Kick-off: bench-top hot wire foam cutter

Model-making clubs and small display workshops cut letters and shapes from expanded polystyrene by hand, and no two come out alike. A supplier to these clubs wants a small computer-controlled hot wire cutter for flat outlines. He will set each one up on the customer's own bench, show the members how to use it and look after it later, so he must be able to adjust and repair it with hand tools.

It takes sheets 20 mm thick, up to 200 x 175 mm and 30 g, and cuts outlines up to 150 x 150 mm in them. It should cut at 200 mm/min or faster, and the outline should be within 1 mm of the drawing. A hand fitting a new sheet may press on the middle of the work support with 12 N.

The benches are shallow and have a shelf above. In every position of its travel the machine must stay within 400 mm wide, 200 mm deep and 550 mm high, leaving out the sheet and the outside leads. It is carried to and from a cupboard, so it should weigh less than 1 kg.

Jobs come from the club's computer over USB. Power comes from a 5 V, 4 A plug-in adapter with a 5.5 x 2.1 mm plug, and the whole machine may draw 8 W. One switch must stop both heat and motion, and nothing may drop when it is thrown. If the electronics fail with the heat full on, the wire must stay below 350 °C, where the foam's vapour can flash. Use is indoors and attended.

This is a cheap product, and cost matters more than finish. We expect to build ten a year. We are a small workshop that works stock material. That volume pays for no moulds and no profiles of our own, and one person assembles each machine.

# The design

**What the foam and the bench ask for**

Cutting hardly loads the machine, because a wire that melts its way through foam drags with about 0.1 N. The largest sheet is 200 x 175 x 20 mm at 26 kg/m³, or 18 g. The real loads are the 12 N hand, the weight of the moving parts and friction. The tight limits are 200 mm of depth, 8 W and the cost of guides.

**Standing the sheet on edge**

If the sheet lies flat and moves both ways, a support only 60 mm deep sweeps 60 + 150 = 210 mm front to back, which breaks the depth limit. So the sheet stands on edge.

The next choice is what moves. With a fixed sheet, the bow that holds the wire needs both motions, and a tall column with its motor must then ride on the horizontal rail. I split the axes instead. The rail carries the sheet left and right, and a fixed column behind it lifts the bow. Each slide then carries less than 100 g.

The sheet travels 173 mm between two posts. The wire travels 217 mm, from 15 to 232 mm above the foot of the sheet. At the bottom it passes 4 mm above the tips of the sheet pins.

**Guides from cable trunking**

Ground rods with ball bushings would run better, but they need two rods, several bearings and end blocks on each axis. PVC cable trunking, 30 x 12.4 mm with 1.2 mm walls, is a stock body and lid that already fit together. The body is the guide, and a 96 mm length of lid is the slider.

Trunking has two weaknesses. The first is play, about 0.3 mm square to the web. On the column a phosphor bronze gib spring takes it up. On the rail, the holder's height is set another way.

The second is twist. The open channel has a torsion constant of only about 30 mm⁴. The holder and sheet, about 0.6 N at 38 mm in front of the slider, would turn the rail by 3° or more at mid-span, and the top of the sheet would lean 9 mm or more. So two acetal skids under the holder slide on the base board and carry the weight. The 12 N hand also goes straight down through them. A middle pair of feet under the board halves its span to 151 mm, so it sags about 0.7 mm at most under that push.

**The bow and its wire**

The wire is 0.25 mm nickel-chromium with a 55 mm span, about 1.15 ohm. A 0.4 mm wire would need at least 1.6 times the current, or 1.5 A. That is 7.6 W from 5 V and leaves too little for the motors, so the thin one wins.

A stiff bow would need a separate tension spring. Here the legs are the spring. They are 5 mm aluminium tubes with a 2 mm bore, drawn 12 mm together at 0.23 N/mm, which gives 2.7 N. The hot wire grows about 0.2 mm, which costs only 0.05 N. Bending at the top is 2.7 N x 223 mm / 12 mm³ = 50 MPa, against 110 MPa for 6061-T4.

The rear leg bends forward over the sheet into a PVC head block, which also insulates the legs from each other. A slit PVC clamp holds the rear leg to the slider, and a dowel sets its height and heading. A 3 mm plate spreads the bow's moment over the thin lid.

**Heat that can't run away**

A transistor pulses the current, and a fixed 3.3 ohm, 10 W ballast limits it. With the transistor stuck on, the current is 5 V / (3.3 + 1.15 + 0.25 ohm of leads and contacts) = 1.06 A. I estimate 300 °C at that current and 255 °C at the 0.95 A used for cutting. A metal tool across the legs draws 5 / 3.55 = 1.41 A, so the ballast then takes 6.6 W.

**Cord drive**

The motors are small 5 V steppers with a 64:1 gearbox inside, giving 34 mN m and 15 rpm. An M5 screw on such a motor would move 15 x 0.8 = 12 mm/min, far too slow. A cord on a 7.5 mm radius moves 47 mm a turn, or 707 mm/min, with about 43 steps to a millimetre.

The pull is 34 / 7.5 = 4.5 N, or 3.7 N after the driver's 0.9 V drop. I estimate that X needs 1.5 N. Lifting Y needs about 2.3 N: 0.6 for weight and drag, 0.5 at the gib, 0.3 at the idler and 0.9 in the motor's bush.

Each axis has two cords knotted into one acetal drum, so they can't slip. On Y they fill 8.5 turns x 0.5 mm = 4.25 mm of a 5.6 mm drum. The cord is braided UHMWPE fishing line. I expect it to lose about 0.1 mm at a reversal, where polyester would lose about 1 mm, the whole tolerance. A spring on the slider keeps both cords taut with 3.7 N. One cord's tail comes out through the slider and is clamped under a washer, so it can be tightened on the finished machine.

**Making ten a year**

- **Rail, column, posts, holder and leg clamp:** sawn from stock PVC, then drilled in jigs. The clamp's slit and the holder's notch are milled. The posts' caps are sawn and chamfered.
- **Sliders, column cap, slider plate and head block:** milled PVC.
- **Two brackets:** 1.5 mm galvanised steel, laser-cut and bent, with pressed-in nuts because the sheet is too thin to tap well.
- **Pulleys, idlers and skids:** turned acetal.
- **Axle pillars and cord pegs:** turned brass.
- **Base:** 4 mm MDF, routed.
- **Bow legs:** drawn aluminium tube, tapped; the rear one is bent.
- **Gib spring:** phosphor bronze strip, laser-cut and bent.
- **Sheet pins and lead guide:** stainless bar pointed on the lathe, and bent piano wire.

Our own circuit boards are etched FR4. Motors, controller, connectors, heat lamp, hot-surface sign, cord springs, screws and feet are bought.

**Boards and leads**

An Arduino Uno takes the job over USB. A small shield on it has a socket for each signal lead. Each motor has its own driver board, and a power board carries the fuse, heater switch, heat lamp and stop switch. The fuse, heater switch, ballast and the motors' driver chips aren't in the model yet, and the ballast needs room and cooling. Plugs have 2, 3, 4, 5 or 6 ways according to their job. The wire's plug is the widest, so it can't enter any other socket.

The heater leads are taped to the legs. A piano wire carries them back over the sheet, and they are clipped to the slider. Only a 160 mm loop behind the rail flexes.

**Assembly and service**

The rail and the column are each built lying on their backs, with motor, slider and cords in place and taut. They are then screwed to the board from below. Boards follow, then the bow, the leads and last the hot wire, which two screws hold. The column's grooves are waxed before its slider goes on, and again whenever it feels dry.

**Check against the brief**

- **Outline 150 x 150 mm:** met. X travels 173 mm, and at least 79 mm to either side of the holder's middle. A 175 mm sheet can be cut over its upper 160 mm.
- **Sheet 200 x 175 x 20 mm, 30 g:** met. About 11 mm stays free behind the sheet and 12 mm in front.
- **Envelope:** met, 357 x 178 x 483 mm with the bow at the top, of 400 x 200 x 550 mm.
- **Mass under 1 kg:** met by estimate, about 0.6 kg.
- **12 N on the support:** met at the middle, over the skids. Even a 40 mm strip of the board between feet would see only 12 N x 151 mm / 4 / 107 mm³ = 4 MPa, and MDF bears about 20. A push at one end would load the slider.
- **200 mm/min:** the drives reach 707 mm/min. Whether the wire melts foam that fast is to be tested.
- **Within 1 mm:** to be tested. Drag can bow the wire by 0.1 N x 55 mm / (4 x 2.7 N) = 0.5 mm. The gearbox's own play remains, and there are no position sensors, so lost steps go unnoticed. These errors must be added up first.
- **8 W:** not shown. 5 V x (1.06 + 0.2 + 0.2 + 0.01 A) + 0.5 W over USB = 7.85 W, with the heat lamp's 0.01 A, but an adapter 5% high would take it past 8 W. The draw must be measured at full heat, and the ballast raised if it is over.
- **Wire below 350 °C:** estimated at 300 °C, to be tested.
- **One stop switch:** met. It cuts the supply to both motors and the wire.
- **Nothing drops:** to be tested. The unpowered motor should hold about 4 N against the bow's 0.5 N.
- **USB and 5 V adapter:** met, with a type B socket and a 5.5 x 2.1 mm socket.
- **Adjustment and repair with hand tools:** met. Cords are retightened with a screwdriver, and boards, leads and hot wire are screwed or plugged. If the pocket for the cords' knots were open only at the back, the pulley would have to be pulled off its shaft to replace a cord. So the pocket is drilled right through. A new cord's end is drawn out at the front, knotted and pulled back, and the 2.5 mm pocket passes the 1.5 mm knot. The rail hides the column's pulley, so for a Y cord the leads around the column are unplugged and its four screws undone first. The legs, head block and heater leads, which are cemented together, change as one piece. I stock that piece as a spare, with its sleeves and plug fitted.
- **Low cost:** not costed. Parts and working hours must be priced before release.

The wire has no guard, which is why use must be attended. That doesn't keep fingers off it, and nor would a screen, whose slots for a 20 mm sheet would let them in too. The wire is bare as drawn, and this hazard stays open until the supplier says whether his clubs can work with it. It doesn't glow at 300 °C, so by itself it gives no warning. A 30 mm hot-surface sign is therefore stuck on the board's front right corner, beyond the holder's travel. A red LED on the power board runs from the switched 5 V through the heater's own transistor, so it is lit whenever the wire is heated, even with the transistor stuck on. A large sheet near the right end of its travel can hide this lamp and most of the sign from someone sitting in front, so a second lamp must be added at the left end.

Some other weak spots aren't settled. PVC softens from about 60 °C, so the machine must not stand in a hot car; I have to ask the supplier whether it ever would. The head block carries the legs' steady moment and may creep: the front leg's 8 mm socket sees about 6 x 602 N mm / (5 x 8² mm³) = 11 MPa. The loss of wire tension must be worked out, and the socket deepened if it is too great.

design.py (build123d, millimetres) builds the pieces and their assembly, and ends with product, the parts list, where each made piece names the folder of its shop programs. Its other words: bodies: what moves as one, the first standing still; joins: how the copies of a body hold; joints: a tree, each at 0 in the pose drawn; holds_by: the pair that keeps a setting, or hand, or load; flexible: thin and springy; stops: copies that meet at the end of a range; couples: gears, screws, belts and cables; cables: drawn only; order: each copy with the way it comes from, and how far; show: about six seconds of the product at work; bends: pressed aside as the other moves; in_place: wound, tied or threaded where it sits; yearly: how many are made in a year; spec: the ratings, loads, sizes and flows of such a product; drives: what moves each axis; tools: tool points with their payload. Part 1 of 2:

FILE: design.py
"""Two-axis hot wire foam cutter of PVC trunking: one slide carries the sheet, the other lifts the bow with the wire."""
import math

from build123d import *


# Screws and their holes: head diameter and height, nut across flats and height, clearance drill, pitch
PAN_HEAD = {2: (4, 1.6), 2.5: (5, 2.1), 3: (5.6, 2.4)}  # ISO 7045
SUNK_HEAD = {2: 4.48, 3: 6.72}  # ISO 10642
NUT = {2: (4, 1.6), 3: (5.5, 2.4)}  # ISO 4032
CLINCH_D, CLINCH_H, CLINCH_HOLE, CLINCH_SHANK, CLINCH_ROOM = 6.3, 1.5, 4.2, 0.9, 7  # self-clinching nut M3
CLEAR = {2: 2.2, 2.5: 2.7, 3: 3.4}
PITCH = {2: 0.4, 2.5: 0.45, 3: 0.5}
WASHER = {2: (5, 2.2, 0.3), 3: (7, 3.2, 0.5)}  # ISO 7089: outside, bore, thickness
WASHER_T = WASHER[3][2]
DOWEL_D, DOWEL_L, DOWEL_SEAT = 1.5, 10, 1.45  # ISO 2338, and the hole in PVC that it is pressed into

# Base board
BASE_L, BASE_T, BASE_R = 330, 4, 25
BASE_FRONT = -63
BASE_DEPTH = 160
BASE_EDGE_R = 1
FOOT_D, FOOT_H, FOOT_INSET = 10, 3, 14
DECK = FOOT_H + BASE_T  # the board's top
SIGN_SIDE, SIGN_R, SIGN_T = 30, 1.5, 0.2  # hot-surface label
SIGN_AT = (BASE_L / 2 - BASE_R, BASE_FRONT + BASE_R)  # in the front right corner, beyond the holder's travel

# PVC trunking, body and lid: x along it, y across, z from the back of the web toward the open side
TRUNK_W = 30
TRUNK_H, WALL = 12.4, 1.2
TRUNK_R = 2
SHOULDER, BEAD_FROM = 7, 9.4  # the groove in which the lid runs
PLAY = 0.15
LID_IN = TRUNK_H - WALL
BEAD_TOP = LID_IN - PLAY
BEAD_OUT = TRUNK_W / 2 - WALL - PLAY
GROOVE = BEAD_OUT - WALL
LIP = GROOVE - WALL
LIP_R = 0.3

# Geared stepper 28BYJ-48; the cans lie behind the trunking
MOTOR_D, MOTOR_H, MOTOR_OFFSET = 28, 19, 8
EAR_PITCH, EAR_W, EAR_T, EAR_HOLE = 35, 7, 0.8, 4.2
BOSS_D, BOSS_H = 9, 1.5
SHAFT_D, SHAFT_L, FLATS, FLATS_L = 5, 10, 3, 6
COVER_W, COVER_OUT, COVER_H = 14.6, 17, 16.5
LEAD_PITCH, LEAD_BACK = 2, 15  # where the five leads leave the cover
MOTOR_NM, MOTOR_RPM = 0.034, 15
BOSS_HOLE = 10

# Cord drive, alike on both axes
CORD_D, CORD_R, CORD_Z = 0.5, 7.5, 6.2  # the cord, a low-stretch fishing line of braided UHMWPE; its radius on the wheels; its plane in the trunking
WHEEL_D = 16
DRUM_D = 2 * CORD_R - CORD_D
PULLEY_H, PULLEY_FLANGE, DRUM_W = 7.7, 1, 5.6
SHAFT_GRIP = 0.05  # the pulley is pressed on the shaft and its flats
HUB_D, HUB_H, HUB_BORE = 9, 1.5, SHAFT_D - SHAFT_GRIP
SOCKET_W, SOCKET_DEEP = FLATS - SHAFT_GRIP, FLATS_L + 0.2
RELIEF_D, RELIEF_L = 2, 3.4  # clears the shaft's edges at each end of the socket
KNOT_D, KNOT_Z = 0.8, (1.5, 6.1)  # a cord passes a hole at each end of the drum
WELL_D, WELL_AT = 2.5, 4.6  # and its 1.5 mm knot lies in a well beside the shaft, drilled right through
IDLER_W, IDLER_RIM, IDLER_GROOVE, IDLER_BORE = 9.4, 5, 2, 5  # its bore is coated with PTFE grease before it goes on the axle
BUSH_D, BUSH_L = IDLER_BORE - 0.1, BEAD_TOP - WALL  # level with the beads
EDGE = 0.3  # chamfer of turned edges and lead-ins
PEG_D, PEG_L, PEG_NECK, PEG_GROOVE = 5, 6.8, 3.6, 1.6
SPRING_WIRE, SPRING_COILS, SPRING_HOOK = 0.5, 30, 3.5
SPRING_FREE, SPRING_L = 22, 34  # hook centre to hook centre; its 3.7 N keeps the cords on their wheels at a stop, and bears lightly on axle and motor shaft
SPRING_R = (PEG_NECK + SPRING_WIRE) / 2

# Sliders: x from the head
SLIDER_L = 96
X_PEG = 55  # puts the spring's hook at the slider's open end
Y_PEG, PEG_Y, CLAMP_AT = 10, 8, 6.5
TAIL_D, TAIL_AT = 1.5, (-4, 1.5)  # from the peg: here a cord's tail comes out, to be pulled taut and clamped under the peg screw's washer
WINDOW_L, WINDOW_W, WINDOW_AT = 12, 8, (47, 7)  # over the hook of the Y spring
PLATE_L, PLATE_T = 40, 3  # carries the bow's moment from the leg clamp out to the slider's hooks
PLATE_R, SEAT_DEEP, SEAT_PLAY = 3, 1, 0.1  # a shallow seat clocks the leg clamp
WING_W, WING_FROM, WING_TO, WING_CLIP = 12, -34, 2, -30  # the plate's wing, and on it the heater pair's clip
HANGER_AT, HANGER_PITCH = 20.5, 28  # middle of the holder bracket's two screws

# Gib spring inside the Y slider. Its two fingers take up the play: 1.2 N on the column's web and 0.5 N on its left lip, against 0.1 N of drag
# The column's grooves and beads, and the tracks of both fingers, are rubbed with paraffin wax before the slider goes on
GIB_T, GIB_R, GIB_ROOT, GIB_BACK, GIB_SIDE, GIB_FLANGE = 0.4, 0.8, (2, 14.5), -6.5, 9.2, 5
GIB_KNEE, GIB_TAIL, GIB_TAIL_ANGLE = 17, 3, 25
GIB_FINGERS = {"web": (4, LID_IN - WALL - GIB_T, 25, 6), "lip": (3, LIP - GIB_SIDE, 4, 6)}  # width, rise, angle, degrees further when free

# Rail and posts
RAIL_Z, RAIL_LEFT, X_MOTOR = 41.5, -191.5, -169
POST_X, POST_W = 140, 11
POST_T = 6
POST_H = RAIL_Z + TRUNK_W / 2 - DECK
POST_FACE = BEAD_TOP + POST_T  # its front, from the back of the rail
POST_CAP_T, POST_CAP_EDGE = 3, 1
POST_TAP = 9.5
RAIL_RIGHT = POST_X + POST_W / 2

# Column
COLUMN_X, COLUMN_TOP, Y_IDLER = -35, 337, 330
COLUMN_FACE = 4  # front of its slider
COLUMN_BACK = COLUMN_FACE + TRUNK_H
Y_MOTOR = 39.5
CAP_BOTTOM, CAP_EAVES, CAP_H, CAP_PEAK_R = 320, 17, 22.5, 8
CLIP_AT = (COLUMN_X + 6, 165)  # screw of the heater pair's clip

# Brackets of galvanised sheet
SHEET_T, BEND_R, BRACKET_R = 1.5, 1.5, 3
STAND_H, STAND_FOOT = 86, 44
STAND_SCREWS = [(0, 17), (-6, 85)]  # from the column's middle, and height; the gib spring passes beside the upper one
STAND_HOLES = [(x, y) for x in (-9, 9) for y in (12, 37)]
HANGER_W, HANGER_OVER, HANGER_FRONT = 40, 5, -57

# Sheet holder and the foam on it
HOLDER_L, HOLDER_H = 130, 8
HOLDER_W, HOLDER_WALL = 24, 3
HOLDER_X, HOLDER_Y, HOLDER_TOP = 8.5, -50, 21
HOLDER_UNDER = HOLDER_TOP - HOLDER_WALL
HOLDER_SCREW_X = HANGER_PITCH / 2
NOTCH_W = HANGER_W + 1
PIN_D, PIN_L, PIN_HOLE, PIN_POINT, PIN_TIP = 2, 14, 2.1, 3, 0.4  # pointed pins, cemented in
SKID_D, SKID_H, SKID_EDGE = 10, HOLDER_UNDER - SHEET_T - DECK, 1  # the holder's weight slides on the board, so it doesn't twist the rail
PINS = [(-50, 0), (0, 0), (50, 0)]
X_SLIDER = HOLDER_X - HANGER_AT
FOAM_LEFT, FOAM_L, FOAM_T, FOAM_H, KERF = -65, 163, 20, 133, 1
CROSS_X, CROSS_Z = (-46, -15, 3, 33), (57, 93, 112, 139)

# Bow
Y_SLIDER = 179
WIRE_D, WIRE_Z = 0.25, CROSS_Z[2]
REAR_LEG, LEG_SPAN = -21, 55
FRONT_LEG = REAR_LEG - LEG_SPAN
LEG_D, LEG_L = 5, 226
LEG_BORE, FOOT_TAP, TOP_TAP, LEG_HOLE = 2, 7, 5, 5.05
LEG_FOOT = WIRE_Z + WIRE_D / 2
BLOCK = 10  # section of the head block and the leg clamp
HEAD_L, HEAD_ROOF = 22, 2
HEAD_TOP = LEG_FOOT + LEG_L + HEAD_ROOF
ARM_Z, ARM_R, ARM_END = LEG_L + HEAD_ROOF - BLOCK / 2, 15, 8  # the rear leg bends forward and ends this far behind the front one
ARM_OPEN = 3  # degrees by which that bend springs open without the wire
HEAD_DOWEL = 12  # behind the front leg
CLAMP_DOWEL = Y_SLIDER - CLAMP_AT - LEG_FOOT  # above the rear leg's foot
LEAD_HOLE, ENTRY_Y, DUCT_DEEP, DUCT_L = 3, 5.5, 6.5, 4.5
CLAMP_REACH = COLUMN_FACE - PLATE_T + SEAT_DEEP - REAR_LEG
CLAMP_L, PINCH_AT = CLAMP_REACH + 8, CLAMP_REACH + 4.5
CLAMP_TAP, SLIT = 9.5, 1
TAG_RING, TAG_T, TAG_BEND, TAG_TAIL, TAG_W, TAG_EYE, TAG_ANGLE = 4.8, 0.3, 3.5, 6.5, 2.5, 1.2, 45

# Heater pair
PAIR_D, PAIR_TWIST = 1.2, 14
GUIDE_D, GUIDE_HOLE, GUIDE_Z, GUIDE_SEAT = 1, 1.05, 8.2, 5  # a piano wire that carries the pair back over the sheet before it hangs
GUIDE_OUT, GUIDE_R, GUIDE_ANGLE, GUIDE_L = 4, 5, 75, 41
TAPE_T, TAPE_W, TAPE_HEIGHTS = 0.1, 6, ((16, 120), (30, 195))  # clear tape binds each lead to its leg

# Circuit boards
PCB_T, STANDOFF_L, STANDOFF_AF = 1.6, 5, 4
PCB_Z, PCB_R, PCB_INSET = DECK + STANDOFF_L, 2, 3
UNO_AT, UNO_L, UNO_W = (-128, 21), 68.6, 53.3  # Arduino Uno R3 outline, holes and headers
UNO_HOLES = [(13.97, 2.54), (15.24, 50.8), (66.04, 7.62), (66.04, 35.56)]
HEADER_PITCH, HEADER_H, HEADER_PIN = 2.54, 8.5, 0.64
CONTACT_GRIP = 0.04  # by which a plug's pin spreads its contact
UNO_HEADERS = {"power": (27.94, 2.54, 8), "analog": (50.8, 2.54, 6), "high": (18.8, 50.8, 10), "low": (45.72, 50.8, 8)}
USB_AT, USB_SIZE, USB_NOSE = (-6.3, 38.1), (16, 12, 11), (9, 8, 7.3)  # USB type B
STRIP_H, STRIP_PIN, STRIP_TAIL = 2.54, 6, 3  # pin header
STRIP_WAYS, SHORT_STRIP_WAYS = 6, 3  # for signals, and for the supply
SHIELD_L, SHIELD_MID = 36, (48.5, UNO_W / 2)
SHIELD_STRIPS = {"J1": ("power", 4, SHORT_STRIP_WAYS), "J2": ("analog", 0, STRIP_WAYS), "J3": ("low", 0, STRIP_WAYS)}  # header, first pin and ways: 5V to the second GND, A0 to A5, D7 to D2
SHIELD_SOCKETS = {"J4": (6.1, -14.5, 4), "J5": (1, 13.5, 4), "J6": (11.5, 1, 3)}  # X coils, Y coils, heat and stop
DRIVER_L, DRIVER_W, DRIVERS_AT = 35, 32, [(20, 40), (60, 40)]
DRIVER_SOCKETS = {"J1": (-4.5, -11.5, 4), "J2": (7, -11.5, 2), "J3": (0, 12.5, 5)}  # signals, 5 V, motor
POWER_L, POWER_W, POWER_AT = 70, 60, (120, 47)
# Each job has its own number of ways, and the wire's plug is the widest, so it enters no other socket
POWER_SOCKETS = {"J2": (-28.5, 4, 2), "J3": (-28.5, -5, 2), "J4": (-27.5, -14, 3), "J5": (-15, -24, 6)}  # 5 V twice, heat and stop, wire
XH_PITCH, XH_END, XH_FRONT, XH_BACK, XH_H, XH_WALL, XH_FLOOR, XH_MATED = 2.5, 2.45, -3.4, 2.35, 7, 0.8, 1.5, 9.8  # JST XH
XH_PIN, XH_HOLE, LEG_UNDER = 0.64, 1, 3.4
JACK_AT, JACK_FRONT, JACK_SIZE, JACK_AXIS = (-21.5, 17), 13.7, (14.5, 9, 11), 6.5  # 5.5 x 2.1 barrel socket
JACK_TABS, JACK_SLOT = [(0, 0, 90), (-6, 0, 90), (-3, -4.7, 0)], (3, 1)
BARREL_D, BARREL_PIN, BARREL_L, DC_GRIP_L = 5.5, 2.1, 9.5, 28
SWITCH_AT, SWITCH_SIZE, SWITCH_PINS, SWITCH_HOLE, SWITCH_TILT = (25.5, -16), (15, 10.5, 12), 7, 1.3, 11  # at the base's right edge, by the rail's end
LAMP_AT, LAMP_D, LAMP_H, LAMP_FLANGE, LAMP_LEG = (31, 18), 5, 8.6, 5.8, 0.5  # LED, far enough back to be seen over the rail
CLIP_D, CLIP_W, CLIP_T, CLIP_HOLE, CLIP_REACH, CLIP_END = 3, 10, 1.2, 4.4, 9.5, 14.5
CLIP_H = 2 * CLIP_T + 0.2
SUPPLY_CLIP = (-50, 86)  # grips the supply lead
SLEEVE_BORE, SLEEVE_L = 2.4, 14  # builds the heater pair up to its clip's size
USB_GRIP_L = 32

UP = (Align.CENTER, Align.CENTER, Align.MIN)
DOWN = (Align.CENTER, Align.CENTER, Align.MAX)
ALONG = (Align.MIN, Align.CENTER, Align.MIN)


def corners(length, width, inset):
    return [(sx * (length / 2 - inset), sy * (width / 2 - inset)) for sx in (-1, 1) for sy in (-1, 1)]


def row(x, count, pitch):
    return [x + (k - (count - 1) / 2) * pitch for k in range(count)]


def ears(side):
    """The motor's two screws, seen from its shaft."""
    return [(x, side * MOTOR_OFFSET) for x in row(0, 2, EAR_PITCH)]


def spot(place, *point):
    return tuple((place * Pos(*point)).position)


# Places. Each trunking frame has its origin on the motor's shaft, at the back of the web.
RAIL = Location(Plane((X_MOTOR, 0, RAIL_Z), x_dir=(1, 0, 0), z_dir=(0, -1, 0)))
COLUMN = Location(Plane((COLUMN_X, COLUMN_BACK, Y_MOTOR), x_dir=(0, 0, -1), z_dir=(0, -1, 0)))
MOTORS = [RAIL, COLUMN * Pos(0, 0, -SHEET_T) * Rot(0, 0, 180)]
SLIDERS = [RAIL * Pos(X_SLIDER - X_MOTOR, 0, 0), COLUMN * Pos(Y_MOTOR - Y_SLIDER, 0, 0)]
AXLES = [RAIL * Pos(POST_X - X_MOTOR, 0, 0), COLUMN * Pos(Y_MOTOR - Y_IDLER, 0, 0), RAIL * Pos(-POST_X - X_MOTOR, 0, 0)]
HOLDER = Pos(HOLDER_X, HOLDER_Y, HOLDER_TOP)
HEAD = Pos(COLUMN_X, FRONT_LEG, HEAD_TOP - BLOCK)
LEGS = [Pos(COLUMN_X, y, LEG_FOOT) for y in (FRONT_LEG, REAR_LEG)]
TAGS = [leg * Pos(0, 0, -WIRE_D - TAG_T) * Rot(0, 0, 180) for leg in LEGS]
UNO = Pos(*UNO_AT, PCB_Z)
SHIELD = UNO * Pos(*SHIELD_MID, PCB_T + HEADER_H + STRIP_H)
DRIVERS = [Pos(*at, PCB_Z) * Rot(0, 0, 180) for at in DRIVERS_AT]
POWER = Pos(*POWER_AT, PCB_Z)
FLIP = Rot(180, 0, 0)

DRIVER_HOLES = corners(DRIVER_L, DRIVER_W, PCB_INSET)
POWER_HOLES = corners(POWER_L, POWER_W, PCB_INSET)
STANDOFFS = [spot(board, *hole)[:2] for board, holes in ((UNO, UNO_HOLES), (DRIVERS[0], DRIVER_HOLES), (DRIVERS[1], DRIVER_HOLES), (POWER, POWER_HOLES)) for hole in holes]
POST_FEET = [(x, POST_T / 2 - POST_FACE) for x in (-POST_X, POST_X)]
STAND_FEET = [(COLUMN_X + x, COLUMN_BACK + y) for x, y in STAND_HOLES]
SUPPLY_CLIP_SCREW = (SUPPLY_CLIP[0], SUPPLY_CLIP[1] - CLIP_REACH)
BASE_M3 = [*POST_FEET, *STAND_FEET, SUPPLY_CLIP_SCREW]
BASE_MID = BASE_FRONT + BASE_DEPTH / 2
FEET = [(x, y) for x in row(0, 3, BASE_L / 2 - FOOT_INSET) for y in row(BASE_MID, 2, BASE_DEPTH - 2 * FOOT_INSET)]  # the middle ones keep the board flat under the skids

# Holes of the trunking pieces: x, y, diameter
RAIL_HOLES = [(0, 0, BOSS_HOLE), *[(*at, CLEAR[3]) for at in ears(-1)], *[(x - X_MOTOR, 0, CLEAR[2]) for x in (-POST_X, POST_X)]]
COLUMN_HOLES = [(0, 0, BOSS_HOLE), *[(*at, CLINCH_ROOM) for at in ears(1)], *[(Y_MOTOR - z, x, CLEAR[3]) for x, z in STAND_SCREWS], (Y_MOTOR - CLIP_AT[1], CLIP_AT[0] - COLUMN_X, CLEAR[3]), (Y_MOTOR - Y_IDLER, 0, CLEAR[2])]
X_PEG_HOLES, Y_PEG_HOLES = ([(x, PEG_Y, CLEAR[2]), (x + TAIL_AT[0], PEG_Y + TAIL_AT[1], TAIL_D)] for x in (X_PEG, Y_PEG))
X_SLIDER_HOLES = [*[(x, 0, CLEAR[3]) for x in row(HANGER_AT, 2, HANGER_PITCH)], *X_PEG_HOLES]
Y_SLIDER_HOLES = [(CLAMP_AT, 0, CLEAR[3]), *Y_PEG_HOLES]
WING_SCREW = (PLATE_L + WING_W / 2, WING_CLIP + CLIP_REACH)
PLATE_OUTLINE = [(0, -TRUNK_W / 2), (0, TRUNK_W / 2), (PLATE_L, TRUNK_W / 2), (PLATE_L, WING_TO), (PLATE_L + WING_W, WING_TO), (PLATE_L + WING_W, WING_FROM), (PLATE_L, WING_FROM), (PLATE_L, -TRUNK_W / 2)]
SEAT_L, SEAT_W = CLAMP_AT + BLOCK / 2 + PLATE_R, BLOCK + SEAT_PLAY
LEG_DOWELS = [(0, CLAMP_DOWEL), (HEAD_DOWEL - LEG_SPAN, ARM_Z)]  # y and z on the rear leg
RAIL_ENDS = (RAIL_LEFT - X_MOTOR, RAIL_RIGHT - X_MOTOR)
COLUMN_ENDS = (Y_MOTOR - COLUMN_TOP, Y_MOTOR - DECK)

# The wire's way through the sheet, from the top edge round the cross to where it stands
CUT = [(CROSS_X[0], HOLDER_TOP + FOAM_H + 20), *[(CROSS_X[i], CROSS_Z[k]) for i, k in ((0, 1), (1, 1), (1, 0), (2, 0), (2, 1), (3, 1), (3, 2), (2, 2), (2, 3), (1, 3), (1, 2))], (COLUMN_X, WIRE_Z)]


def both_sides(half):
    return [*half, *[(-y, z) for y, z in reversed(half)]]


def body_section():
    """The trunking's body: a channel whose walls step in to a groove and a bead."""
    side, top = TRUNK_W / 2, BEAD_TOP
    with BuildSketch() as section:
        Polygon(*both_sides([(side, 0), (side, SHOULDER), (GROOVE, SHOULDER), (GROOVE, BEAD_FROM), (BEAD_OUT, BEAD_FROM), (BEAD_OUT, top), (LIP, top), (LIP, SHOULDER - WALL), (side - WALL, SHOULDER - WALL), (side - WALL, WALL)]), align=None)
        fillet(section.vertices().group_by(Axis.Y)[-1], LIP_R)
        fillet(section.vertices().group_by(Axis.Y)[1], TRUNK_R - WALL)
        fillet(section.vertices().group_by(Axis.Y)[0], TRUNK_R)
    return section.sketch


def lid_section():
    """The trunking's lid, whose two hooks run in the body's grooves."""
    side, low, high = TRUNK_W / 2, SHOULDER + 2 * PLAY, BEAD_FROM - PLAY
    with BuildSketch() as section:
        Polygon(*both_sides([(side - WALL, LID_IN), (side - WALL, high), (GROOVE + PLAY, high), (GROOVE + PLAY, low), (side, low), (side, TRUNK_H)]), align=None)
        fillet(section.vertices().group_by(Axis.Y)[-1], WALL)
    return section.sketch


def trunking(section, ends, web, holes):
    with BuildPart() as length:
        extrude(Plane.YZ.offset(ends[0]) * section, ends[1] - ends[0], dir=(1, 0, 0))
        for x, y, d in holes:
            with Locations((x, y, web)):
                Cylinder(d / 2, WALL, align=UP, mode=Mode.SUBTRACT)
    return length.part


def make_base():
    with BuildPart() as base:
        with BuildSketch():
            with Locations((0, BASE_MID)):
                RectangleRounded(BASE_L, BASE_DEPTH, BASE_R)
        extrude(amount=BASE_T)
        fillet(base.edges().group_by(Axis.Z)[-1], BASE_EDGE_R)
        for size, holes in ((3, BASE_M3), (2, STANDOFFS)):
            with Locations(*[Pos(*at) * FLIP for at in holes]):
                CounterSinkHole(CLEAR[size] / 2, SUNK_HEAD[size] / 2, BASE_T, 90)
    return base.part


def make_rail():
    return trunking(body_section(), RAIL_ENDS, 0, RAIL_HOLES)


def make_column():
    return trunking(body_section(), COLUMN_ENDS, 0, COLUMN_HOLES)


def make_x_slider():
    return trunking(lid_section(), (0, SLIDER_L), LID_IN, X_SLIDER_HOLES)


def make_y_slider():
    length = trunking(lid_section(), (0, SLIDER_L), LID_IN, Y_SLIDER_HOLES)
    with BuildPart() as slider:
        add(length)
        with BuildSketch(Plane.XY.offset(LID_IN)):
            with Locations(WINDOW_AT):
                SlotOverall(WINDOW_L, WINDOW_W)
        extrude(amount=WALL, mode=Mode.SUBTRACT)
    return slider.part


def make_slider_plate():
    with BuildPart() as plate:
        with BuildSketch() as outline:
            Polygon(*reversed(PLATE_OUTLINE), align=None)
            fillet([outline.vertices().sort_by_distance((PLATE_L, y, 0))[0] for y in (WING_TO, -TRUNK_W / 2)], PLATE_R)
        extrude(amount=PLATE_T)
        with BuildSketch(Plane.XY.offset(PLATE_T)):
            RectangleRounded(2 * SEAT_L, SEAT_W, PLATE_R)
        extrude(amount=-SEAT_DEEP, mode=Mode.SUBTRACT)
        for x, y, d in Y_SLIDER_HOLES:
            with Locations((x, y, PLATE_T)):
                Hole(d / 2)
        with Locations((*WING_SCREW, PLATE_T)):
            CounterSinkHole(CLEAR[3] / 2, SUNK_HEAD[3] / 2, PLATE_T, 90)
    return plate.part


def finger_line(rise, angle):
    """A gib finger's middle line, as (along, out): from the root by the knee to a rounded toe that stands out by rise, and its tail, which leads in."""
    r, up, down = GIB_R + GIB_T / 2, math.radians(angle), math.radians(GIB_TAIL_ANGLE)
    high = rise + r * math.tan((up + down) / 2) * math.sin(up) - r * (1 - math.cos(up))
    toe = GIB_KNEE + high / math.tan(up)
    return [(GIB_ROOT[1], 0), (GIB_KNEE, 0), (toe, high), (toe + GIB_TAIL * math.cos(down), high - GIB_TAIL * math.sin(down))]


def make_gib_spring():
    """z = 0 lies on the inside of the slider, under the head of the leg clamp's screw; a notch round the cord peg clocks it."""
    start, end = GIB_ROOT
    roots = {"web": Plane((0, 0, GIB_T / 2), x_dir=(1, 0, 0), z_dir=(0, -1, 0)), "lip": Plane((0, GIB_SIDE - GIB_T / 2, GIB_FLANGE - GIB_FINGERS["lip"][0] / 2))}
    with BuildPart() as gib:
        with BuildSketch(Plane.YZ.offset(start)) as angle:
            Polygon((GIB_BACK, 0), (GIB_SIDE, 0), (GIB_SIDE, GIB_FLANGE), (GIB_SIDE - GIB_T, GIB_FLANGE), (GIB_SIDE - GIB_T, GIB_T), (GIB_BACK, GIB_T), align=None)
            fillet(angle.vertices().sort_by_distance((GIB_SIDE - GIB_T, GIB_T, 0))[0], GIB_R)
            fillet(angle.vertices().sort_by_distance((GIB_SIDE, 0, 0))[0], GIB_R + GIB_T)
        extrude(amount=end - start)
        for name, (width, rise, slope, _) in GIB_FINGERS.items():
            with BuildLine(roots[name]) as finger:
                FilletPolyline(*finger_line(rise, slope), radius=GIB_R + GIB_T / 2)
            with BuildSketch(Plane(roots[name].origin + (end, 0, 0), x_dir=roots[name].z_dir, z_dir=(1, 0, 0))):
                Rectangle(width, GIB_T)
            sweep(path=finger.line)
        for x, y, d in ((CLAMP_AT, 0, CLEAR[3]), (Y_PEG, -PEG_Y, PEG_D + SEAT_PLAY)):
            with Locations((x, y)):
                Cylinder(d / 2, GIB_T, align=UP, mode=Mode.SUBTRACT)
    return gib.part


def make_column_cap():
    """A short length of lid with a gabled end; x from its lower edge upward."""
    with BuildPart() as cap:
        extrude(Plane.YZ * lid_section(), CAP_H, dir=(1, 0, 0))
        with BuildSketch() as gable:
            Polygon((0, -TRUNK_W / 2), (CAP_EAVES, -TRUNK_W / 2), (CAP_H, 0), (CAP_EAVES, TRUNK_W / 2), (0, TRUNK_W / 2), align=None)
            fillet(gable.vertices().sort_by(Axis.X)[-1], CAP_PEAK_R)
        extrude(amount=TRUNK_H, mode=Mode.INTERSECT)
        with Locations((Y_IDLER - CAP_BOTTOM, 0, TRUNK_H)):
            Hole(CLEAR[2] / 2)
    return cap.part


def make_post():
    """A bar that stands in front of the rail, whose two beads one screw draws against it."""
    with BuildPart() as post:
        Box(POST_W, POST_T, POST_H, align=UP)
        with Locations(Location((0, 0, RAIL_Z - DECK), (90, 0, 0))):
            Hole(CLEAR[2] / 2)
        with Locations(FLIP):
            CounterSinkHole(3 / 2, 3 / 2 + EDGE, POST_TAP, 90)  # M3
    return post.part


def make_post_cap():
    """Cemented on the post first, it reaches back over the rail, and so sets the post's height and holds it square."""
    with BuildPart() as cap:
        Box(POST_W, POST_FACE, POST_CAP_T, align=UP)
        chamfer(cap.edges().filter_by(Axis.X).group_by(Axis.Z)[-1], POST_CAP_EDGE)
    return cap.part


def angle_section(up, out):
    """A bent strip: its outer corner at the origin, one leg up, the other along +x."""
    with BuildSketch() as section:
        Polygon((0, 0), (out, 0), (out, SHEET_T), (SHEET_T, SHEET_T), (SHEET_T, up), (0, up), align=None)
        fillet(section.vertices().sort_by_distance((SHEET_T, SHEET_T, 0))[0], BEND_R)
        fillet(section.vertices().sort_by_distance((0, 0, 0))[0], BEND_R + SHEET_T)
    return section.sketch


def angle_bracket(width, up, out, upright_holes, foot_holes):
    """The upright's outer face lies on y = 0 and the foot's on z = 0; holes are (x, distance from the corner, diameter)."""
    with BuildPart() as bracket:
        extrude(Plane.YZ * angle_section(up, out), width / 2, both=True)
        fillet(bracket.edges().filter_by(Axis.Y).group_by(Axis.Z)[-1], BRACKET_R)
        fillet(bracket.edges().filter_by(Axis.Z).group_by(Axis.Y)[-1], BRACKET_R)
        for x, z, d in upright_holes:
            with Locations(Location((x, 0, z), (90, 0, 0))):
                Hole(d / 2, SHEET_T)
        for x, y, d in foot_holes:
            with Locations((x, y, SHEET_T)):
                Hole(d / 2, SHEET_T)
    return bracket.part


# Width, upright, foot, and the holes in each; all but those of the motor's boss and the skids take clinch nuts
STAND = (TRUNK_W, STAND_H, STAND_FOOT,
         [(0, Y_MOTOR - DECK, BOSS_HOLE), *[(y, Y_MOTOR - DECK + x, CLINCH_HOLE) for x, y in ears(1)], *[(x, z - DECK, CLINCH_HOLE) for x, z in STAND_SCREWS]],
         [(x, y, CLINCH_HOLE) for x, y in STAND_HOLES])
HANGER_Z = HOLDER_UNDER - SHEET_T
HANGER = (HANGER_W, RAIL_Z + HANGER_OVER - HANGER_Z, -TRUNK_H - HANGER_FRONT,
          [(x, RAIL_Z - HANGER_Z, CLINCH_HOLE) for x in (-HOLDER_SCREW_X, HOLDER_SCREW_X)],
          [(x, -TRUNK_H - HOLDER_Y, CLEAR[3]) for x in (-HOLDER_SCREW_X, HOLDER_SCREW_X)])


def make_column_bracket():
    return angle_bracket(*STAND)


def make_holder_bracket():
    return angle_bracket(*HANGER)


def make_holder():
    """A channel, open downward; z = 0 is the face on which the foam stands."""
    with BuildPart() as holder:
        Box(HOLDER_L, HOLDER_W, HOLDER_H, align=DOWN)
        with Locations((0, 0, -HOLDER_WALL)):
            Box(HOLDER_L, HOLDER_W - 2 * HOLDER_WALL, HOLDER_H, align=DOWN, mode=Mode.SUBTRACT)
        with Locations((0, HOLDER_W / 2, -HOLDER_WALL)):
            Box(NOTCH_W, HOLDER_W, HOLDER_H, align=DOWN, mode=Mode.SUBTRACT)  # the bracket passes the rear flange
        with Locations((-HOLDER_SCREW_X, 0), (HOLDER_SCREW_X, 0)):
            CounterSinkHole(CLEAR[3] / 2, SUNK_HEAD[3] / 2, HOLDER_WALL, 90)
        with Locations(*PINS):
            Hole(PIN_HOLE / 2)
    return holder.part


def make_skid():
    """The nut of a holder screw, whose sole at z = 0 slides on the board."""
    with BuildPart() as skid:
        Cylinder(SKID_D / 2, SKID_H, align=UP)
        chamfer(skid.edges().group_by(Axis.Z)[0], SKID_EDGE)
        Hole(3 / 2)  # M3
    return skid.part


def make_sheet_pin():
    with BuildPart() as pin:
        with BuildSketch(Plane.XZ):
            Polygon((0, 0), (PIN_D / 2, 0), (PIN_D / 2, PIN_L - PIN_POINT), (PIN_TIP / 2, PIN_L), (0, PIN_L), align=None)
        revolve(axis=Axis.Z)
    return pin.part


def make_pulley():
    """z = 0 stops on the shoulder of the shaft's flats. The cords are knotted in it before it is pressed on; a new one is knotted through the well's front."""
    r, drum, top = WHEEL_D / 2, DRUM_D / 2, PULLEY_FLANGE + DRUM_W
    with BuildPart() as pulley:
        with BuildSketch(Plane.XZ):
            Polygon((0, 0), (HUB_BORE / 2, 0), (HUB_BORE / 2, EDGE - HUB_H), (HUB_BORE / 2 + EDGE, -HUB_H), (HUB_D / 2, -HUB_H), (HUB_D / 2, 0), (r, 0), (r, PULLEY_FLANGE),
                    (drum, PULLEY_FLANGE), (drum, top), (r, top), (r, PULLEY_H), (0, PULLEY_H), align=None)
        revolve(axis=Axis.Z)
        with BuildSketch(Plane.XY.offset(-HUB_H)):
            Rectangle(HUB_BORE - RELIEF_D, SOCKET_W)  # takes the 5 mm shaft with two flats
            with GridLocations(HUB_BORE - RELIEF_D, 0, 2, 1):
                SlotOverall(RELIEF_L, RELIEF_D, rotation=90)
        extrude(amount=HUB_H + SOCKET_DEEP, mode=Mode.SUBTRACT)
        with Locations((0, WELL_AT, -HUB_H)):
            Cylinder(WELL_D / 2, HUB_H + PULLEY_H, align=UP, mode=Mode.SUBTRACT)
        with Locations(*[Location((0, WELL_AT, z), (-90, 0, 0)) for z in KNOT_Z]):
            Cylinder(KNOT_D / 2, drum - WELL_AT, align=UP, mode=Mode.SUBTRACT)
    return pulley.part


def make_idler():
    with BuildPart() as idler:
        with BuildSketch(Plane.XZ):
            half = [(IDLER_BORE / 2, IDLER_W / 2 - EDGE), (IDLER_BORE / 2 + EDGE, IDLER_W / 2), (HUB_D / 2, IDLER_W / 2), (HUB_D / 2, IDLER_RIM / 2), (WHEEL_D / 2, IDLER_RIM / 2), (WHEEL_D / 2, IDLER_GROOVE / 2), (DRUM_D / 2, IDLER_GROOVE / 2)]
            Polygon(*half, *[(r, -z) for r, z in reversed(half)], align=None)
        revolve(axis=Axis.Z)
    return idler.part


def make_bush():
    """The idler's axle: a pillar that is screwed to the web from behind, and takes the screw of the post or cap in front."""
    with BuildPart() as bush:
        Cylinder(BUSH_D / 2, BUSH_L, align=UP)
        chamfer(bush.edges().group_by(Axis.Z)[-1], EDGE)
        Hole(2 / 2)  # M2
    return bush.part


def make_cord_peg():
    """z = 0 lies on the inside of the slider; the cord and the spring's hook sit in the groove."""
    with BuildPart() as peg:
        Cylinder(PEG_D / 2, PEG_L, align=DOWN)
        with Locations((0, 0, CORD_Z - LID_IN)):
            Cylinder(PEG_D / 2, PEG_GROOVE, mode=Mode.SUBTRACT)
            Cylinder(PEG_NECK / 2, PEG_GROOVE)
        Hole(2 / 2)  # M2
    return peg.part


def make_leg_clamp():
    """z from its seat in the slider plate; the leg lies along x. A dowel sets the bow's height and heading, and a screw across the slit squeezes the leg."""
    with BuildPart() as clamp:
        Box(BLOCK, BLOCK, CLAMP_L, align=UP)
        with Locations(Location((-BLOCK / 2, 0, CLAMP_REACH), (0, -90, 0))):
            CounterSinkHole(LEG_HOLE / 2, LEG_HOLE / 2 + EDGE, BLOCK, 90)
        with Locations(Location((0, 0, CLAMP_REACH), (90, 0, 0))):
            Hole(DOWEL_SEAT / 2)
        with Locations((0, 0, CLAMP_REACH)):
            Box(BLOCK, SLIT, CLAMP_L, align=UP, mode=Mode.SUBTRACT)
        with Locations(Location((0, 0, PINCH_AT), (-90, 0, 0))):
            Cylinder(CLEAR[2] / 2, BLOCK / 2, align=UP, mode=Mode.SUBTRACT)
            Cylinder(2 / 2, BLOCK / 2, align=DOWN, mode=Mode.SUBTRACT)  # M2
        Cylinder(3 / 2, CLAMP_TAP, align=UP, mode=Mode.SUBTRACT)  # M3
    return clamp.part


def make_front_leg():
    """A whole tube with M2.5 in both ends, cemented in the head block; its lead runs down behind it."""
    with BuildPart() as leg:
        Cylinder(LEG_D / 2, LEG_L, align=UP)
        chamfer(leg.edges().filter_by(GeomType.CIRCLE), EDGE)
        Hole(LEG_BORE / 2)
        Cylinder(2.5 / 2, FOOT_TAP, align=UP, mode=Mode.SUBTRACT)
        with Locations((0, 0, LEG_L)):
            Cylinder(2.5 / 2, TOP_TAP, align=DOWN, mode=Mode.SUBTRACT)
    return leg.part


def make_rear_leg():
    """The same tube, bent forward over the sheet. Drawn 12 mm together at 0.23 N a millimetre, the legs keep the hot wire taut with 2.7 N, at 50 MPa of the 110 that they bear."""
    with BuildPart() as leg:
        with BuildLine(Plane.YZ):
            FilletPolyline((0, 0), (0, ARM_Z), (ARM_END - LEG_SPAN, ARM_Z), radius=ARM_R)
        with BuildSketch():
            Circle(LEG_D / 2)
            Circle(LEG_BORE / 2, mode=Mode.SUBTRACT)
        sweep()
        chamfer([leg.faces().sort_by(axis)[0].outer_wire().edge() for axis in (Axis.Z, Axis.Y)], EDGE)
        Cylinder(2.5 / 2, FOOT_TAP, align=UP, mode=Mode.SUBTRACT)  # M2.5
        with Locations(*[Location((0, *at), (0, 90, 0)) for at in LEG_DOWELS]):
            Hole(DOWEL_D / 2)  # on the neutral axis
    return leg.part


def make_head_block():
    """Joins and insulates the legs; the origin is on the front leg. The leads enter at the left and turn down in a duct, where cement anchors them."""
    with BuildPart() as head:
        with Locations((0, (HEAD_L - BLOCK) / 2)):
            Box(BLOCK, HEAD_L, BLOCK, align=UP)
        Hole(CLEAR[2.5] / 2)
        with Locations(FLIP):
            CounterSinkHole(LEG_HOLE / 2, LEG_HOLE / 2 + EDGE, BLOCK - HEAD_ROOF, 90)
        with Locations(Location((0, HEAD_L - BLOCK / 2, BLOCK / 2), (-90, 0, 0))):
            CounterSinkHole(LEG_HOLE / 2, LEG_HOLE / 2 + EDGE, HEAD_L - BLOCK / 2 - ARM_END, 90)
        with Locations(Location((0, HEAD_DOWEL, BLOCK / 2), (0, 90, 0))):
            Hole(DOWEL_SEAT / 2)  # keeps both legs in one plane
        with BuildSketch():
            with Locations(((LEAD_HOLE - DUCT_L) / 2, ENTRY_Y)):
                SlotOverall(DUCT_L, LEAD_HOLE)
        extrude(amount=DUCT_DEEP, mode=Mode.SUBTRACT)
        for z, d, deep in ((BLOCK / 2, LEAD_HOLE, BLOCK / 2 - 1), (GUIDE_Z, GUIDE_HOLE, GUIDE_SEAT)):
            with Locations(Location((-BLOCK / 2, ENTRY_Y, z), (0, -90, 0))):
                Hole(d / 2, deep)
    return head.part


def make_lead_guide():
    """The origin lies on the floor of its seat; it leaves along -x and bends back toward +y."""
    knee = Vector(-GUIDE_SEAT - GUIDE_OUT, 0)
    with BuildPart() as guide:
        with BuildLine():
            FilletPolyline((0, 0), knee, knee + Vector(-GUIDE_L, 0).rotate(Axis.Z, -GUIDE_ANGLE), radius=GUIDE_R)
        with BuildSketch(Plane.YZ):
            Circle(GUIDE_D / 2)
        sweep()
    return guide.part


def circuit_board(length, width, holes, sockets, more=()):
    with BuildPart() as board:
        with BuildSketch():
            RectangleRounded(length, width, PCB_R)
            for at in holes:
                with Locations(at):
                    Circle(CLEAR[2] / 2, mode=Mode.SUBTRACT)
            with Locations(*[(pin, y) for x, y, ways in sockets.values() for pin in row(x, ways, XH_PITCH)]):
                Circle(XH_HOLE / 2, mode=Mode.SUBTRACT)
            for opening in more:
                add(opening, mode=Mode.SUBTRACT)
        extrude(amount=PCB_T)
    return board.part


def make_driver_board():
    return circuit_board(DRIVER_L, DRIVER_W, DRIVER_HOLES, DRIVER_SOCKETS)


def strip_pins(name):
    """The pins of one of the shield's three headers, from its middle."""
    header, first, ways = SHIELD_STRIPS[name]
    return [(x - SHIELD_MID[0], y - SHIELD_MID[1]) for x, y in header_pins(header)[first:first + ways]]


def make_shield():
    """All its pins enter the controller in one position only, and it gives each of its leads a keyed socket."""
    return circuit_board(SHIELD_L, UNO_W, [], SHIELD_SOCKETS, [Pos(*at) * Circle(XH_HOLE / 2) for name in SHIELD_STRIPS for at in strip_pins(name)])


def make_power_board():
    slots = [Pos(JACK_AT[0] + x, JACK_AT[1] + y) * SlotOverall(*JACK_SLOT, rotation=turn) for x, y, turn in JACK_TABS]
    pins = [Pos(x, SWITCH_AT[1]) * Circle(SWITCH_HOLE / 2) for x in row(SWITCH_AT[0], 2, SWITCH_PINS)]
    legs = [Pos(x, LAMP_AT[1]) * Circle(XH_HOLE / 2) for x in row(LAMP_AT[0], 2, HEADER_PITCH)]
    return circuit_board(POWER_L, POWER_W, POWER_HOLES, POWER_SOCKETS, slots + pins + legs)


# Bought parts

def make_motor():
    with BuildPart() as motor:
        with Locations((0, -MOTOR_OFFSET)):
            Cylinder(MOTOR_D / 2, MOTOR_H, align=DOWN)
        fillet(motor.edges().group_by(Axis.Z)[0], EAR_T)
        with BuildSketch():
            with Locations((0, -MOTOR_OFFSET)):
                SlotCenterToCenter(EAR_PITCH, EAR_W)
            with Locations(*ears(-1)):
                Circle(EAR_HOLE / 2, mode=Mode.SUBTRACT)
        extrude(amount=-EAR_T)
        Cylinder(BOSS_D / 2, BOSS_H, align=UP)
        Cylinder(SHAFT_D / 2 + 0.05, 12, mode=Mode.SUBTRACT)  # the shaft's bearing
    return motor.part


def make_motor_cover():
    with BuildPart() as cover:
        with Locations((0, -MOTOR_OFFSET - COVER_OUT / 2, 1 - MOTOR_H)):
            Box(COVER_W, COVER_OUT, COVER_H, align=UP)
        fillet(cover.edges().filter_by(Axis.Z), 1)
        with Locations((0, -MOTOR_OFFSET)):
            Cylinder(MOTOR_D / 2, MOTOR_H, align=DOWN, mode=Mode.SUBTRACT)
    return cover.part


def make_motor_shaft():
    with BuildPart() as shaft:
        with Locations((0, 0, SHAFT_L)):
            Cylinder(SHAFT_D / 2, SHAFT_L + 5.5, align=DOWN)
        with Locations(*[(0, y, SHAFT_L) for y in row(0, 2, FLATS + SHAFT_D)]):
            Box(SHAFT_D, SHAFT_D, FLATS_L, align=DOWN, mode=Mode.SUBTRACT)
    return shaft.part


def make_cord_spring():
    """An extension spring along x, drawn stretched, with an open hook at each end."""
    body = SPRING_L - 2 * SPRING_HOOK
    with BuildPart() as spring:
        with BuildLine() as wire:
            start = CenterArc((0, 0), SPRING_R, 270, -180)
            Line(start @ 1, (SPRING_HOOK, SPRING_R))
        with BuildSketch(Plane(start @ 0, z_dir=start % 0)):
            Circle(SPRING_WIRE / 2)
        hook = sweep(path=wire.line)
        mirror(hook, Plane.YZ.offset(SPRING_L / 2))
        coil = Plane.YZ.offset(SPRING_HOOK) * Edge.make_helix(body / SPRING_COILS, body, SPRING_R)
        with BuildSketch(Plane(coil @ 0, z_dir=coil % 0)):
            Circle(SPRING_WIRE / 2)
        sweep(path=coil, is_frenet=True)
        with Locations(coil @ 0, coil @ 1):
            Box(*[1.25 * SPRING_WIRE] * 3)  # the bends from coil to hook
    return spring.part


def make_hot_wire():
    """From the front leg's screw along y to the rear one's, with an eye wound round each."""
    eye = CLEAR[2.5] / 2 + WIRE_D / 2
    with BuildPart() as wire:
        with Locations((0, 0), (0, LEG_SPAN)):
            Torus(eye, WIRE_D / 2)
        with Locations(Location((0, LEG_SPAN / 2, 0), (90, 0, 0))):
            Cylinder(WIRE_D / 2 - 0.005, LEG_SPAN - 2 * eye)
    return wire.part


def make_solder_tag():
    with BuildPart() as tag:
        Cylinder(TAG_RING / 2, TAG_T, align=UP)
        Box(TAG_BEND, TAG_W, TAG_T, align=ALONG)
        with Locations(Location((TAG_BEND, 0, 0), (0, -TAG_ANGLE, 0))):
            Box(TAG_TAIL - TAG_W / 2, TAG_W, TAG_T, align=ALONG)
            with Locations((TAG_TAIL - TAG_W / 2, 0)):
                Cylinder(TAG_W / 2, TAG_T, align=UP)
                Hole(TAG_EYE / 2, TAG_T)
        Hole(CLEAR[2.5] / 2)
    return tag.part


def make_foam_sheet():
    """The work, with the kerf that the wire has cut so far; x and z as in the machine."""
    pin = make_sheet_pin()
    with BuildPart() as foam:
        with BuildSketch(Plane.XZ):
            with Locations((FOAM_LEFT, HOLDER_TOP)):
                Rectangle(FOAM_L, FOAM_H, align=Align.MIN)
            for (x0, z0), (x1, z1) in zip(CUT, CUT[1:]):
                with Locations(((x0 + x1) / 2, (z0 + z1) / 2)):
                    Rectangle(abs(x1 - x0) + KERF, abs(z1 - z0) + KERF, mode=Mode.SUBTRACT)
        extrude(amount=FOAM_T / 2, both=True)
        with Locations(*[(HOLDER_X + x, y, HOLDER_UNDER) for x, y in PINS]):
            add(pin, mode=Mode.SUBTRACT)
    return foam.part


def make_dowel():
    with BuildPart() as pin:
        Cylinder(DOWEL_D / 2, DOWEL_L, align=UP)
        chamfer(pin.edges().filter_by(GeomType.CIRCLE), DOWEL_D / 10)
    return pin.part


def header_pins(name):
    x, y, count = UNO_HEADERS[name]
    return [(x + k * HEADER_PITCH, y) for k in range(count)]


def make_controller():
    with BuildPart() as board:
        with BuildSketch():
            Polygon((0, 0), (66, 0), (66, 2.5), (UNO_L, 5.1), (UNO_L, 37.8), (66, 40.4), (66, 51.8), (64.5, UNO_W), (0, UNO_W), align=None)
            with Locations(*UNO_HOLES):
                Circle(1.6, mode=Mode.SUBTRACT)
        extrude(amount=PCB_T)
    return board.part


def make_controller_parts():
    """Headers, processor, supply socket and regulator; z = 0 is the board's top."""
    with BuildPart() as parts:
        for name, (x, y, count) in UNO_HEADERS.items():
            with Locations((x - HEADER_PITCH / 2, y)):
                Box(count * HEADER_PITCH, HEADER_PITCH, HEADER_H, align=ALONG)
            with Locations(*[(*pin, HEADER_H) for pin in header_pins(name)]):
                Box(HEADER_PIN - CONTACT_GRIP, HEADER_PIN - CONTACT_GRIP, 6.5, align=DOWN, mode=Mode.SUBTRACT)
        for x, y, size in ((28.5, 16.4, (36, 10, 7.5)), (-1.8, 7.6, (13, 9, 11)), (4.5, 17.5, (6.5, 6.5, 1.8)), (17.5, 34.5, (5, 5, 1)), (62.4, 28, (5, 7.6, 2.5))):
            with Locations((x, y)):
                Box(*size, align=ALONG)
        with Locations(Location((-1.8, 7.6, JACK_AXIS), (0, -90, 0))):
            Hole(3.2, BARREL_L)
    return parts.part


def make_controller_cans():
    """USB socket, crystal, capacitors and reset button; z = 0 is the board's top."""
    with BuildPart() as cans:
        with Locations(USB_AT):
            Box(*USB_SIZE, align=ALONG)
        with Locations((*USB_AT, (USB_SIZE[2] - USB_NOSE[2]) / 2)):
            Box(*USB_NOSE, align=ALONG, mode=Mode.SUBTRACT)
        with BuildSketch():
            with Locations((18.5, 26)):
                SlotOverall(11, 4.5)
            with Locations((6, 49.5)):
                Rectangle(6, 6)
        extrude(amount=3.5)
        with Locations((18.5, 9), (25.2, 9)):
            Cylinder(3.1, 5.5, align=UP)
    return cans.part


def pin_header(ways):
    """z = 0 lies on the shield's underside, the first pin at the origin."""
    with BuildPart() as header:
        with Locations((-HEADER_PITCH / 2, 0, -STRIP_H)):
            Box(ways * HEADER_PITCH, HEADER_PITCH, STRIP_H, align=ALONG)
        with Locations(*[(k * HEADER_PITCH, 0, STRIP_TAIL) for k in range(ways)]):
            Box(HEADER_PIN, HEADER_PIN, STRIP_TAIL + STRIP_H + STRIP_PIN, align=DOWN)
    return header.part


def xh_socket(ways):
    """JST XH, upright; z = 0 is the board's top. Two slots in one wall key the plug."""
    length = (ways - 1) * XH_PITCH + 2 * XH_END
    with BuildPart() as socket:
        with Locations((0, (XH_FRONT + XH_BACK) / 2)):
            Box(length, XH_BACK - XH_FRONT, XH_H, align=UP)
            with Locations((0, 0, XH_FLOOR)):
                Box(length - 2 * XH_WALL, XH_BACK - XH_FRONT - 2 * XH_WALL, XH_H, align=UP, mode=Mode.SUBTRACT)
        with Locations(*[(x, XH_BACK, XH_H / 2) for x in row(0, 2, (ways - 1) * XH_PITCH)]):
            Box(1, 2 * XH_WALL, XH_H, align=UP, mode=Mode.SUBTRACT)
        with Locations(*[(x, 0, -LEG_UNDER) for x in row(0, ways, XH_PITCH)]):
            Box(XH_PIN, XH_PIN, LEG_UNDER + XH_H - 1, align=UP)
    return socket.part


def xh_plug(ways):
    length = (ways - 1) * XH_PITCH + 2 * XH_END
    with BuildPart() as plug:
        with Locations((0, (XH_FRONT + XH_BACK) / 2, XH_FLOOR)):
            Box(length - 2 * XH_WALL, XH_BACK - XH_FRONT - 2 * XH_WALL, XH_MATED - XH_FLOOR, align=UP)
        with Locations((0, (XH_FRONT + XH_BACK) / 2, XH_MATED)):
            Box(length, XH_BACK - XH_FRONT - 2 * XH_WALL, 1, align=DOWN)
        with Locations(*[(x, XH_BACK - XH_WALL, XH_MATED) for x in row(0, 2, (ways - 1) * XH_PITCH)]):
            Box(0.8, 2 * XH_WALL, XH_H - 1, align=DOWN)
        with Locations(*[(x, 0) for x in row(0, ways, XH_PITCH)]):
            Box(XH_PIN - CONTACT_GRIP, XH_PIN - CONTACT_GRIP, XH_H, align=UP, mode=Mode.SUBTRACT)
    return plug.part


def make_supply_socket():
    """The centre pin's tab is at the origin, on the board's top; the plug enters from -x."""
    with BuildPart() as socket:
        with Locations((-JACK_FRONT, 0)):
            Box(*JACK_SIZE, align=ALONG)
        with Locations(Location((-JACK_FRONT, 0, JACK_AXIS), (0, 90, 0))):
            Cylinder((BARREL_D - CONTACT_GRIP) / 2, BARREL_L, align=UP, mode=Mode.SUBTRACT)
            Cylinder(BARREL_PIN / 2, BARREL_L, align=UP)
        with Locations(*[Location((x, y, 0), (0, 0, turn)) for x, y, turn in JACK_TABS]):
            Box(2.4, 0.6, 2 * LEG_UNDER)
    return socket.part


def make_supply_plug():
    """z = 0 meets the socket's face."""
    with BuildPart() as plug:
        with BuildSketch(Plane.XZ):
            Polygon((0, 0), (BARREL_PIN / 2, 0), (BARREL_PIN / 2, -BARREL_L), (BARREL_D / 2, -BARREL_L), (BARREL_D / 2, 0), (4.5, 0), (4.5, 18), (3, 20), (2.2, DC_GRIP_L), (0, DC_GRIP_L), align=None)
        revolve(axis=Axis.Z)
    return plug.part


def make_usb_plug():
    """Type B; z = 0 meets the socket's face."""
    with BuildPart() as plug:
        Box(11, 12, 22, align=UP)
        fillet(plug.edges().filter_by(Axis.Z), 2)
        Cone(4.5, 2.8, USB_GRIP_L, align=UP)
        Box(USB_NOSE[2], USB_NOSE[1] + CONTACT_GRIP, USB_NOSE[0], align=DOWN)
    return plug.part


def make_stop_switch():
    length, width, height = SWITCH_SIZE
    with BuildPart() as housing:
        Box(length, width, height, align=UP)
        with Locations((0, 0, height)):
            Box(length - 3, width - 3, 5, align=DOWN, mode=Mode.SUBTRACT)
        with Locations(Location((0, 0, height - 1.5), (90, 0, 0))):
            Hole(0.8)
        with Locations(*[(x, 0) for x in row(0, 2, SWITCH_PINS)]):
            Box(0.9, 0.8, LEG_UNDER, align=DOWN)
    return housing.part


def make_stop_rocker():
    length, width, _ = SWITCH_SIZE
    end = length / 2 - 2.2
    with BuildPart() as rocker:
        with BuildSketch(Plane.XZ):
            Polygon((-end, -1), (0, -1.5), (end, -1), (end, 3.5), (0, 2.5), (-end, 3.5), align=None)
        extrude(amount=width / 2 - 1.6, both=True)
        Cylinder(0.75, width, rotation=(90, 0, 0))
    return rocker.part

def make_heat_lamp():
    """A 5 mm LED; z = 0 is the board's top."""
    with BuildPart() as lamp:
        Cylinder(LAMP_D / 2, LAMP_H, align=UP)
        fillet(lamp.edges().group_by(Axis.Z)[-1], LAMP_D / 2 - 0.5)
        Cylinder(LAMP_FLANGE / 2, 1, align=UP)
        with Locations(*[(x, 0) for x in row(0, 2, HEADER_PITCH)]):
            Box(LAMP_LEG, LAMP_LEG, LEG_UNDER, align=DOWN)
    return lamp.part


def make_cable_clip():
    """A P-clip: the cable runs along y above the origin, the screw is at +x."""
    with BuildPart() as clip:
        with BuildSketch(Plane.XZ):
            Rectangle(CLIP_END, CLIP_H, align=Align.MIN)
            with Locations((0, CLIP_D / 2 + CLIP_T)):
                Circle(CLIP_D / 2 + CLIP_T)
                Circle(CLIP_D / 2, mode=Mode.SUBTRACT)
            with Locations((0, CLIP_T)):
                Rectangle(CLIP_END, CLIP_H - 2 * CLIP_T, align=Align.MIN, mode=Mode.SUBTRACT)
        extrude(amount=CLIP_W / 2, both=True)
        with Locations((CLIP_REACH, 0)):
            Hole(CLIP_HOLE / 2)
    return clip.part


def make_hot_sign():
    """A triangular label round the origin."""
    r = SIGN_SIDE / math.sqrt(3)
    with BuildPart() as sign:
        with BuildSketch() as outline:
            Polygon((-SIGN_SIDE / 2, -r / 2), (SIGN_SIDE / 2, -r / 2), (0, r), align=None)
            fillet(outline.vertices(), SIGN_R)
        extrude(amount=SIGN_T)
    return sign.part


def make_foot():
    with BuildPart() as foot:
        Cone(FOOT_D / 2 - 0.8, FOOT_D / 2, FOOT_H, align=DOWN)
    return foot.part


def cross_recess(d, top):
    with BuildPart() as recess:
        with Locations((0, 0, top)):
            Box(d, d / 4, d / 2, align=DOWN)
            Box(d / 4, d, d / 2, align=DOWN)
    return recess.part


def pan_screw(d, length):
    head, height = PAN_HEAD[d]
    recess = cross_recess(d, height)
    with BuildPart() as screw:
        Cylinder(head / 2, height, align=UP)
        fillet(screw.edges().group_by(Axis.Z)[-1], height / 2)
        Cylinder(d / 2, length, align=DOWN)
        chamfer(screw.edges().group_by(Axis.Z)[0], d / 10)
        add(recess, mode=Mode.SUBTRACT)
    return screw.part


def sunk_screw(d, length):
    with BuildPart() as screw:
        Cone(d / 2, SUNK_HEAD[d] / 2, (SUNK_HEAD[d] - d) / 2, align=DOWN)
        Cylinder(d / 2, length, align=DOWN)
        chamfer(screw.edges().group_by(Axis.Z)[0], d / 10)
        with BuildSketch():
            RegularPolygon(d / 3, 6, major_radius=False)
        extrude(amount=-d / 3, mode=Mode.SUBTRACT)
    return screw.part


def hexagon(across, height, d):
    with BuildPart() as body:
        with BuildSketch():
            RegularPolygon(across / 2, 6, major_radius=False, rotation=30)
            Circle(d / 2, mode=Mode.SUBTRACT)
        extrude(amount=height)
    return body.part


def make_clinch_nut():
    with BuildPart() as nut:
        Cylinder(CLINCH_D / 2, CLINCH_H, align=UP)
        Cylinder(CLINCH_HOLE / 2, CLINCH_SHANK, align=DOWN)
        Hole(3 / 2)
    return nut.part


def tape_band(core, lead):
    """Tape wound round a rod on the z axis and a lead that lies along its +x side."""
    apart = (core + lead) / 2
    sine = (core - lead) / 2 / apart
    with BuildPart() as band:
        for grow, mode in ((TAPE_T, Mode.ADD), (0, Mode.SUBTRACT)):
            with BuildSketch():
                circles = ((0, core / 2 + grow), (apart, lead / 2 + grow))
                for x, r in circles:
                    with Locations((x, 0)):
                        Circle(r)
                Polygon(*[(x + r * sine, side * r * math.sqrt(1 - sine ** 2)) for side, way in ((-1, 1), (1, -1)) for x, r in circles[::way]], align=None)
            extrude(amount=TAPE_W / 2, both=True, mode=mode)
    return band.part


def make_lead_sleeve():
    with BuildPart() as sleeve:
        Cylinder(CLIP_D / 2, SLEEVE_L)
        Hole(SLEEVE_BORE / 2)
    return sleeve.part


def plain_washer(d):
    outside, bore, thickness = WASHER[d]
    with BuildPart() as washer:
        Cylinder(outside / 2, thickness, align=UP)
        Hole(bore / 2)
    return washer.part


# Places of the small parts
def on_board(board, x, y):
    return board * Pos(x, y, PCB_T)


def socket_at(board, sockets, name):
    return on_board(board, *sockets[name][:2])


SIGNAL_SOCKETS, FEED_SOCKETS, MOTOR_SOCKETS = ([socket_at(board, DRIVER_SOCKETS, name) for board in DRIVERS] for name in DRIVER_SOCKETS)
*POWER_OUTLETS, HEAT_INLET, HEATER_SOCKET = (socket_at(POWER, POWER_SOCKETS, name) for name in POWER_SOCKETS)
*COIL_OUTLETS, HEAT_OUTLET = (socket_at(SHIELD, SHIELD_SOCKETS, name) for name in SHIELD_SOCKETS)
USB_PLUG = on_board(UNO, *USB_AT) * Pos(0, 0, USB_SIZE[2] / 2) * Rot(0, -90, 0)
SUPPLY_PLUG = on_board(POWER, *JACK_AT) * Pos(-JACK_FRONT, 0, JACK_AXIS) * Rot(0, -90, 0)
ROCKER = on_board(POWER, *SWITCH_AT) * Pos(0, 0, SWITCH_SIZE[2] - 1.5)
CLIPS = [COLUMN * Pos(Y_MOTOR - CLIP_AT[1], CLIP_AT[0] - COLUMN_X - CLIP_REACH) * Rot(0, 0, 90) * FLIP, Pos(*SUPPLY_CLIP, DECK) * Rot(0, 0, -90),
         SLIDERS[1] * Pos(WING_SCREW[0], WING_CLIP, TRUNK_H) * Rot(0, 0, 90) * FLIP]
CLAMP = SLIDERS[1] * Pos(CLAMP_AT, 0, TRUNK_H + PLATE_T - SEAT_DEEP)
DRUMS = [RAIL * Pos(0, 0, SHAFT_L - FLATS_L), COLUMN * Pos(0, 0, SHAFT_L - FLATS_L - SHEET_T)]
PEGS = [slider * Pos(x, PEG_Y, 0) for slider, x in zip(SLIDERS, (X_PEG, Y_PEG))]
PEG_FACES = [peg * Pos(0, 0, TRUNK_H + plate) for peg, plate in zip(PEGS, (0, PLATE_T))]
GUIDE = HEAD * Pos(GUIDE_SEAT - BLOCK / 2, ENTRY_Y, GUIDE_Z)
GUIDE_TIP = GUIDE * Pos(-GUIDE_SEAT - GUIDE_OUT, 0) * Rot(0, 0, -GUIDE_ANGLE) * Pos(-GUIDE_L, 0) * Rot(0, 90, 0)  # z back along the wire, x down
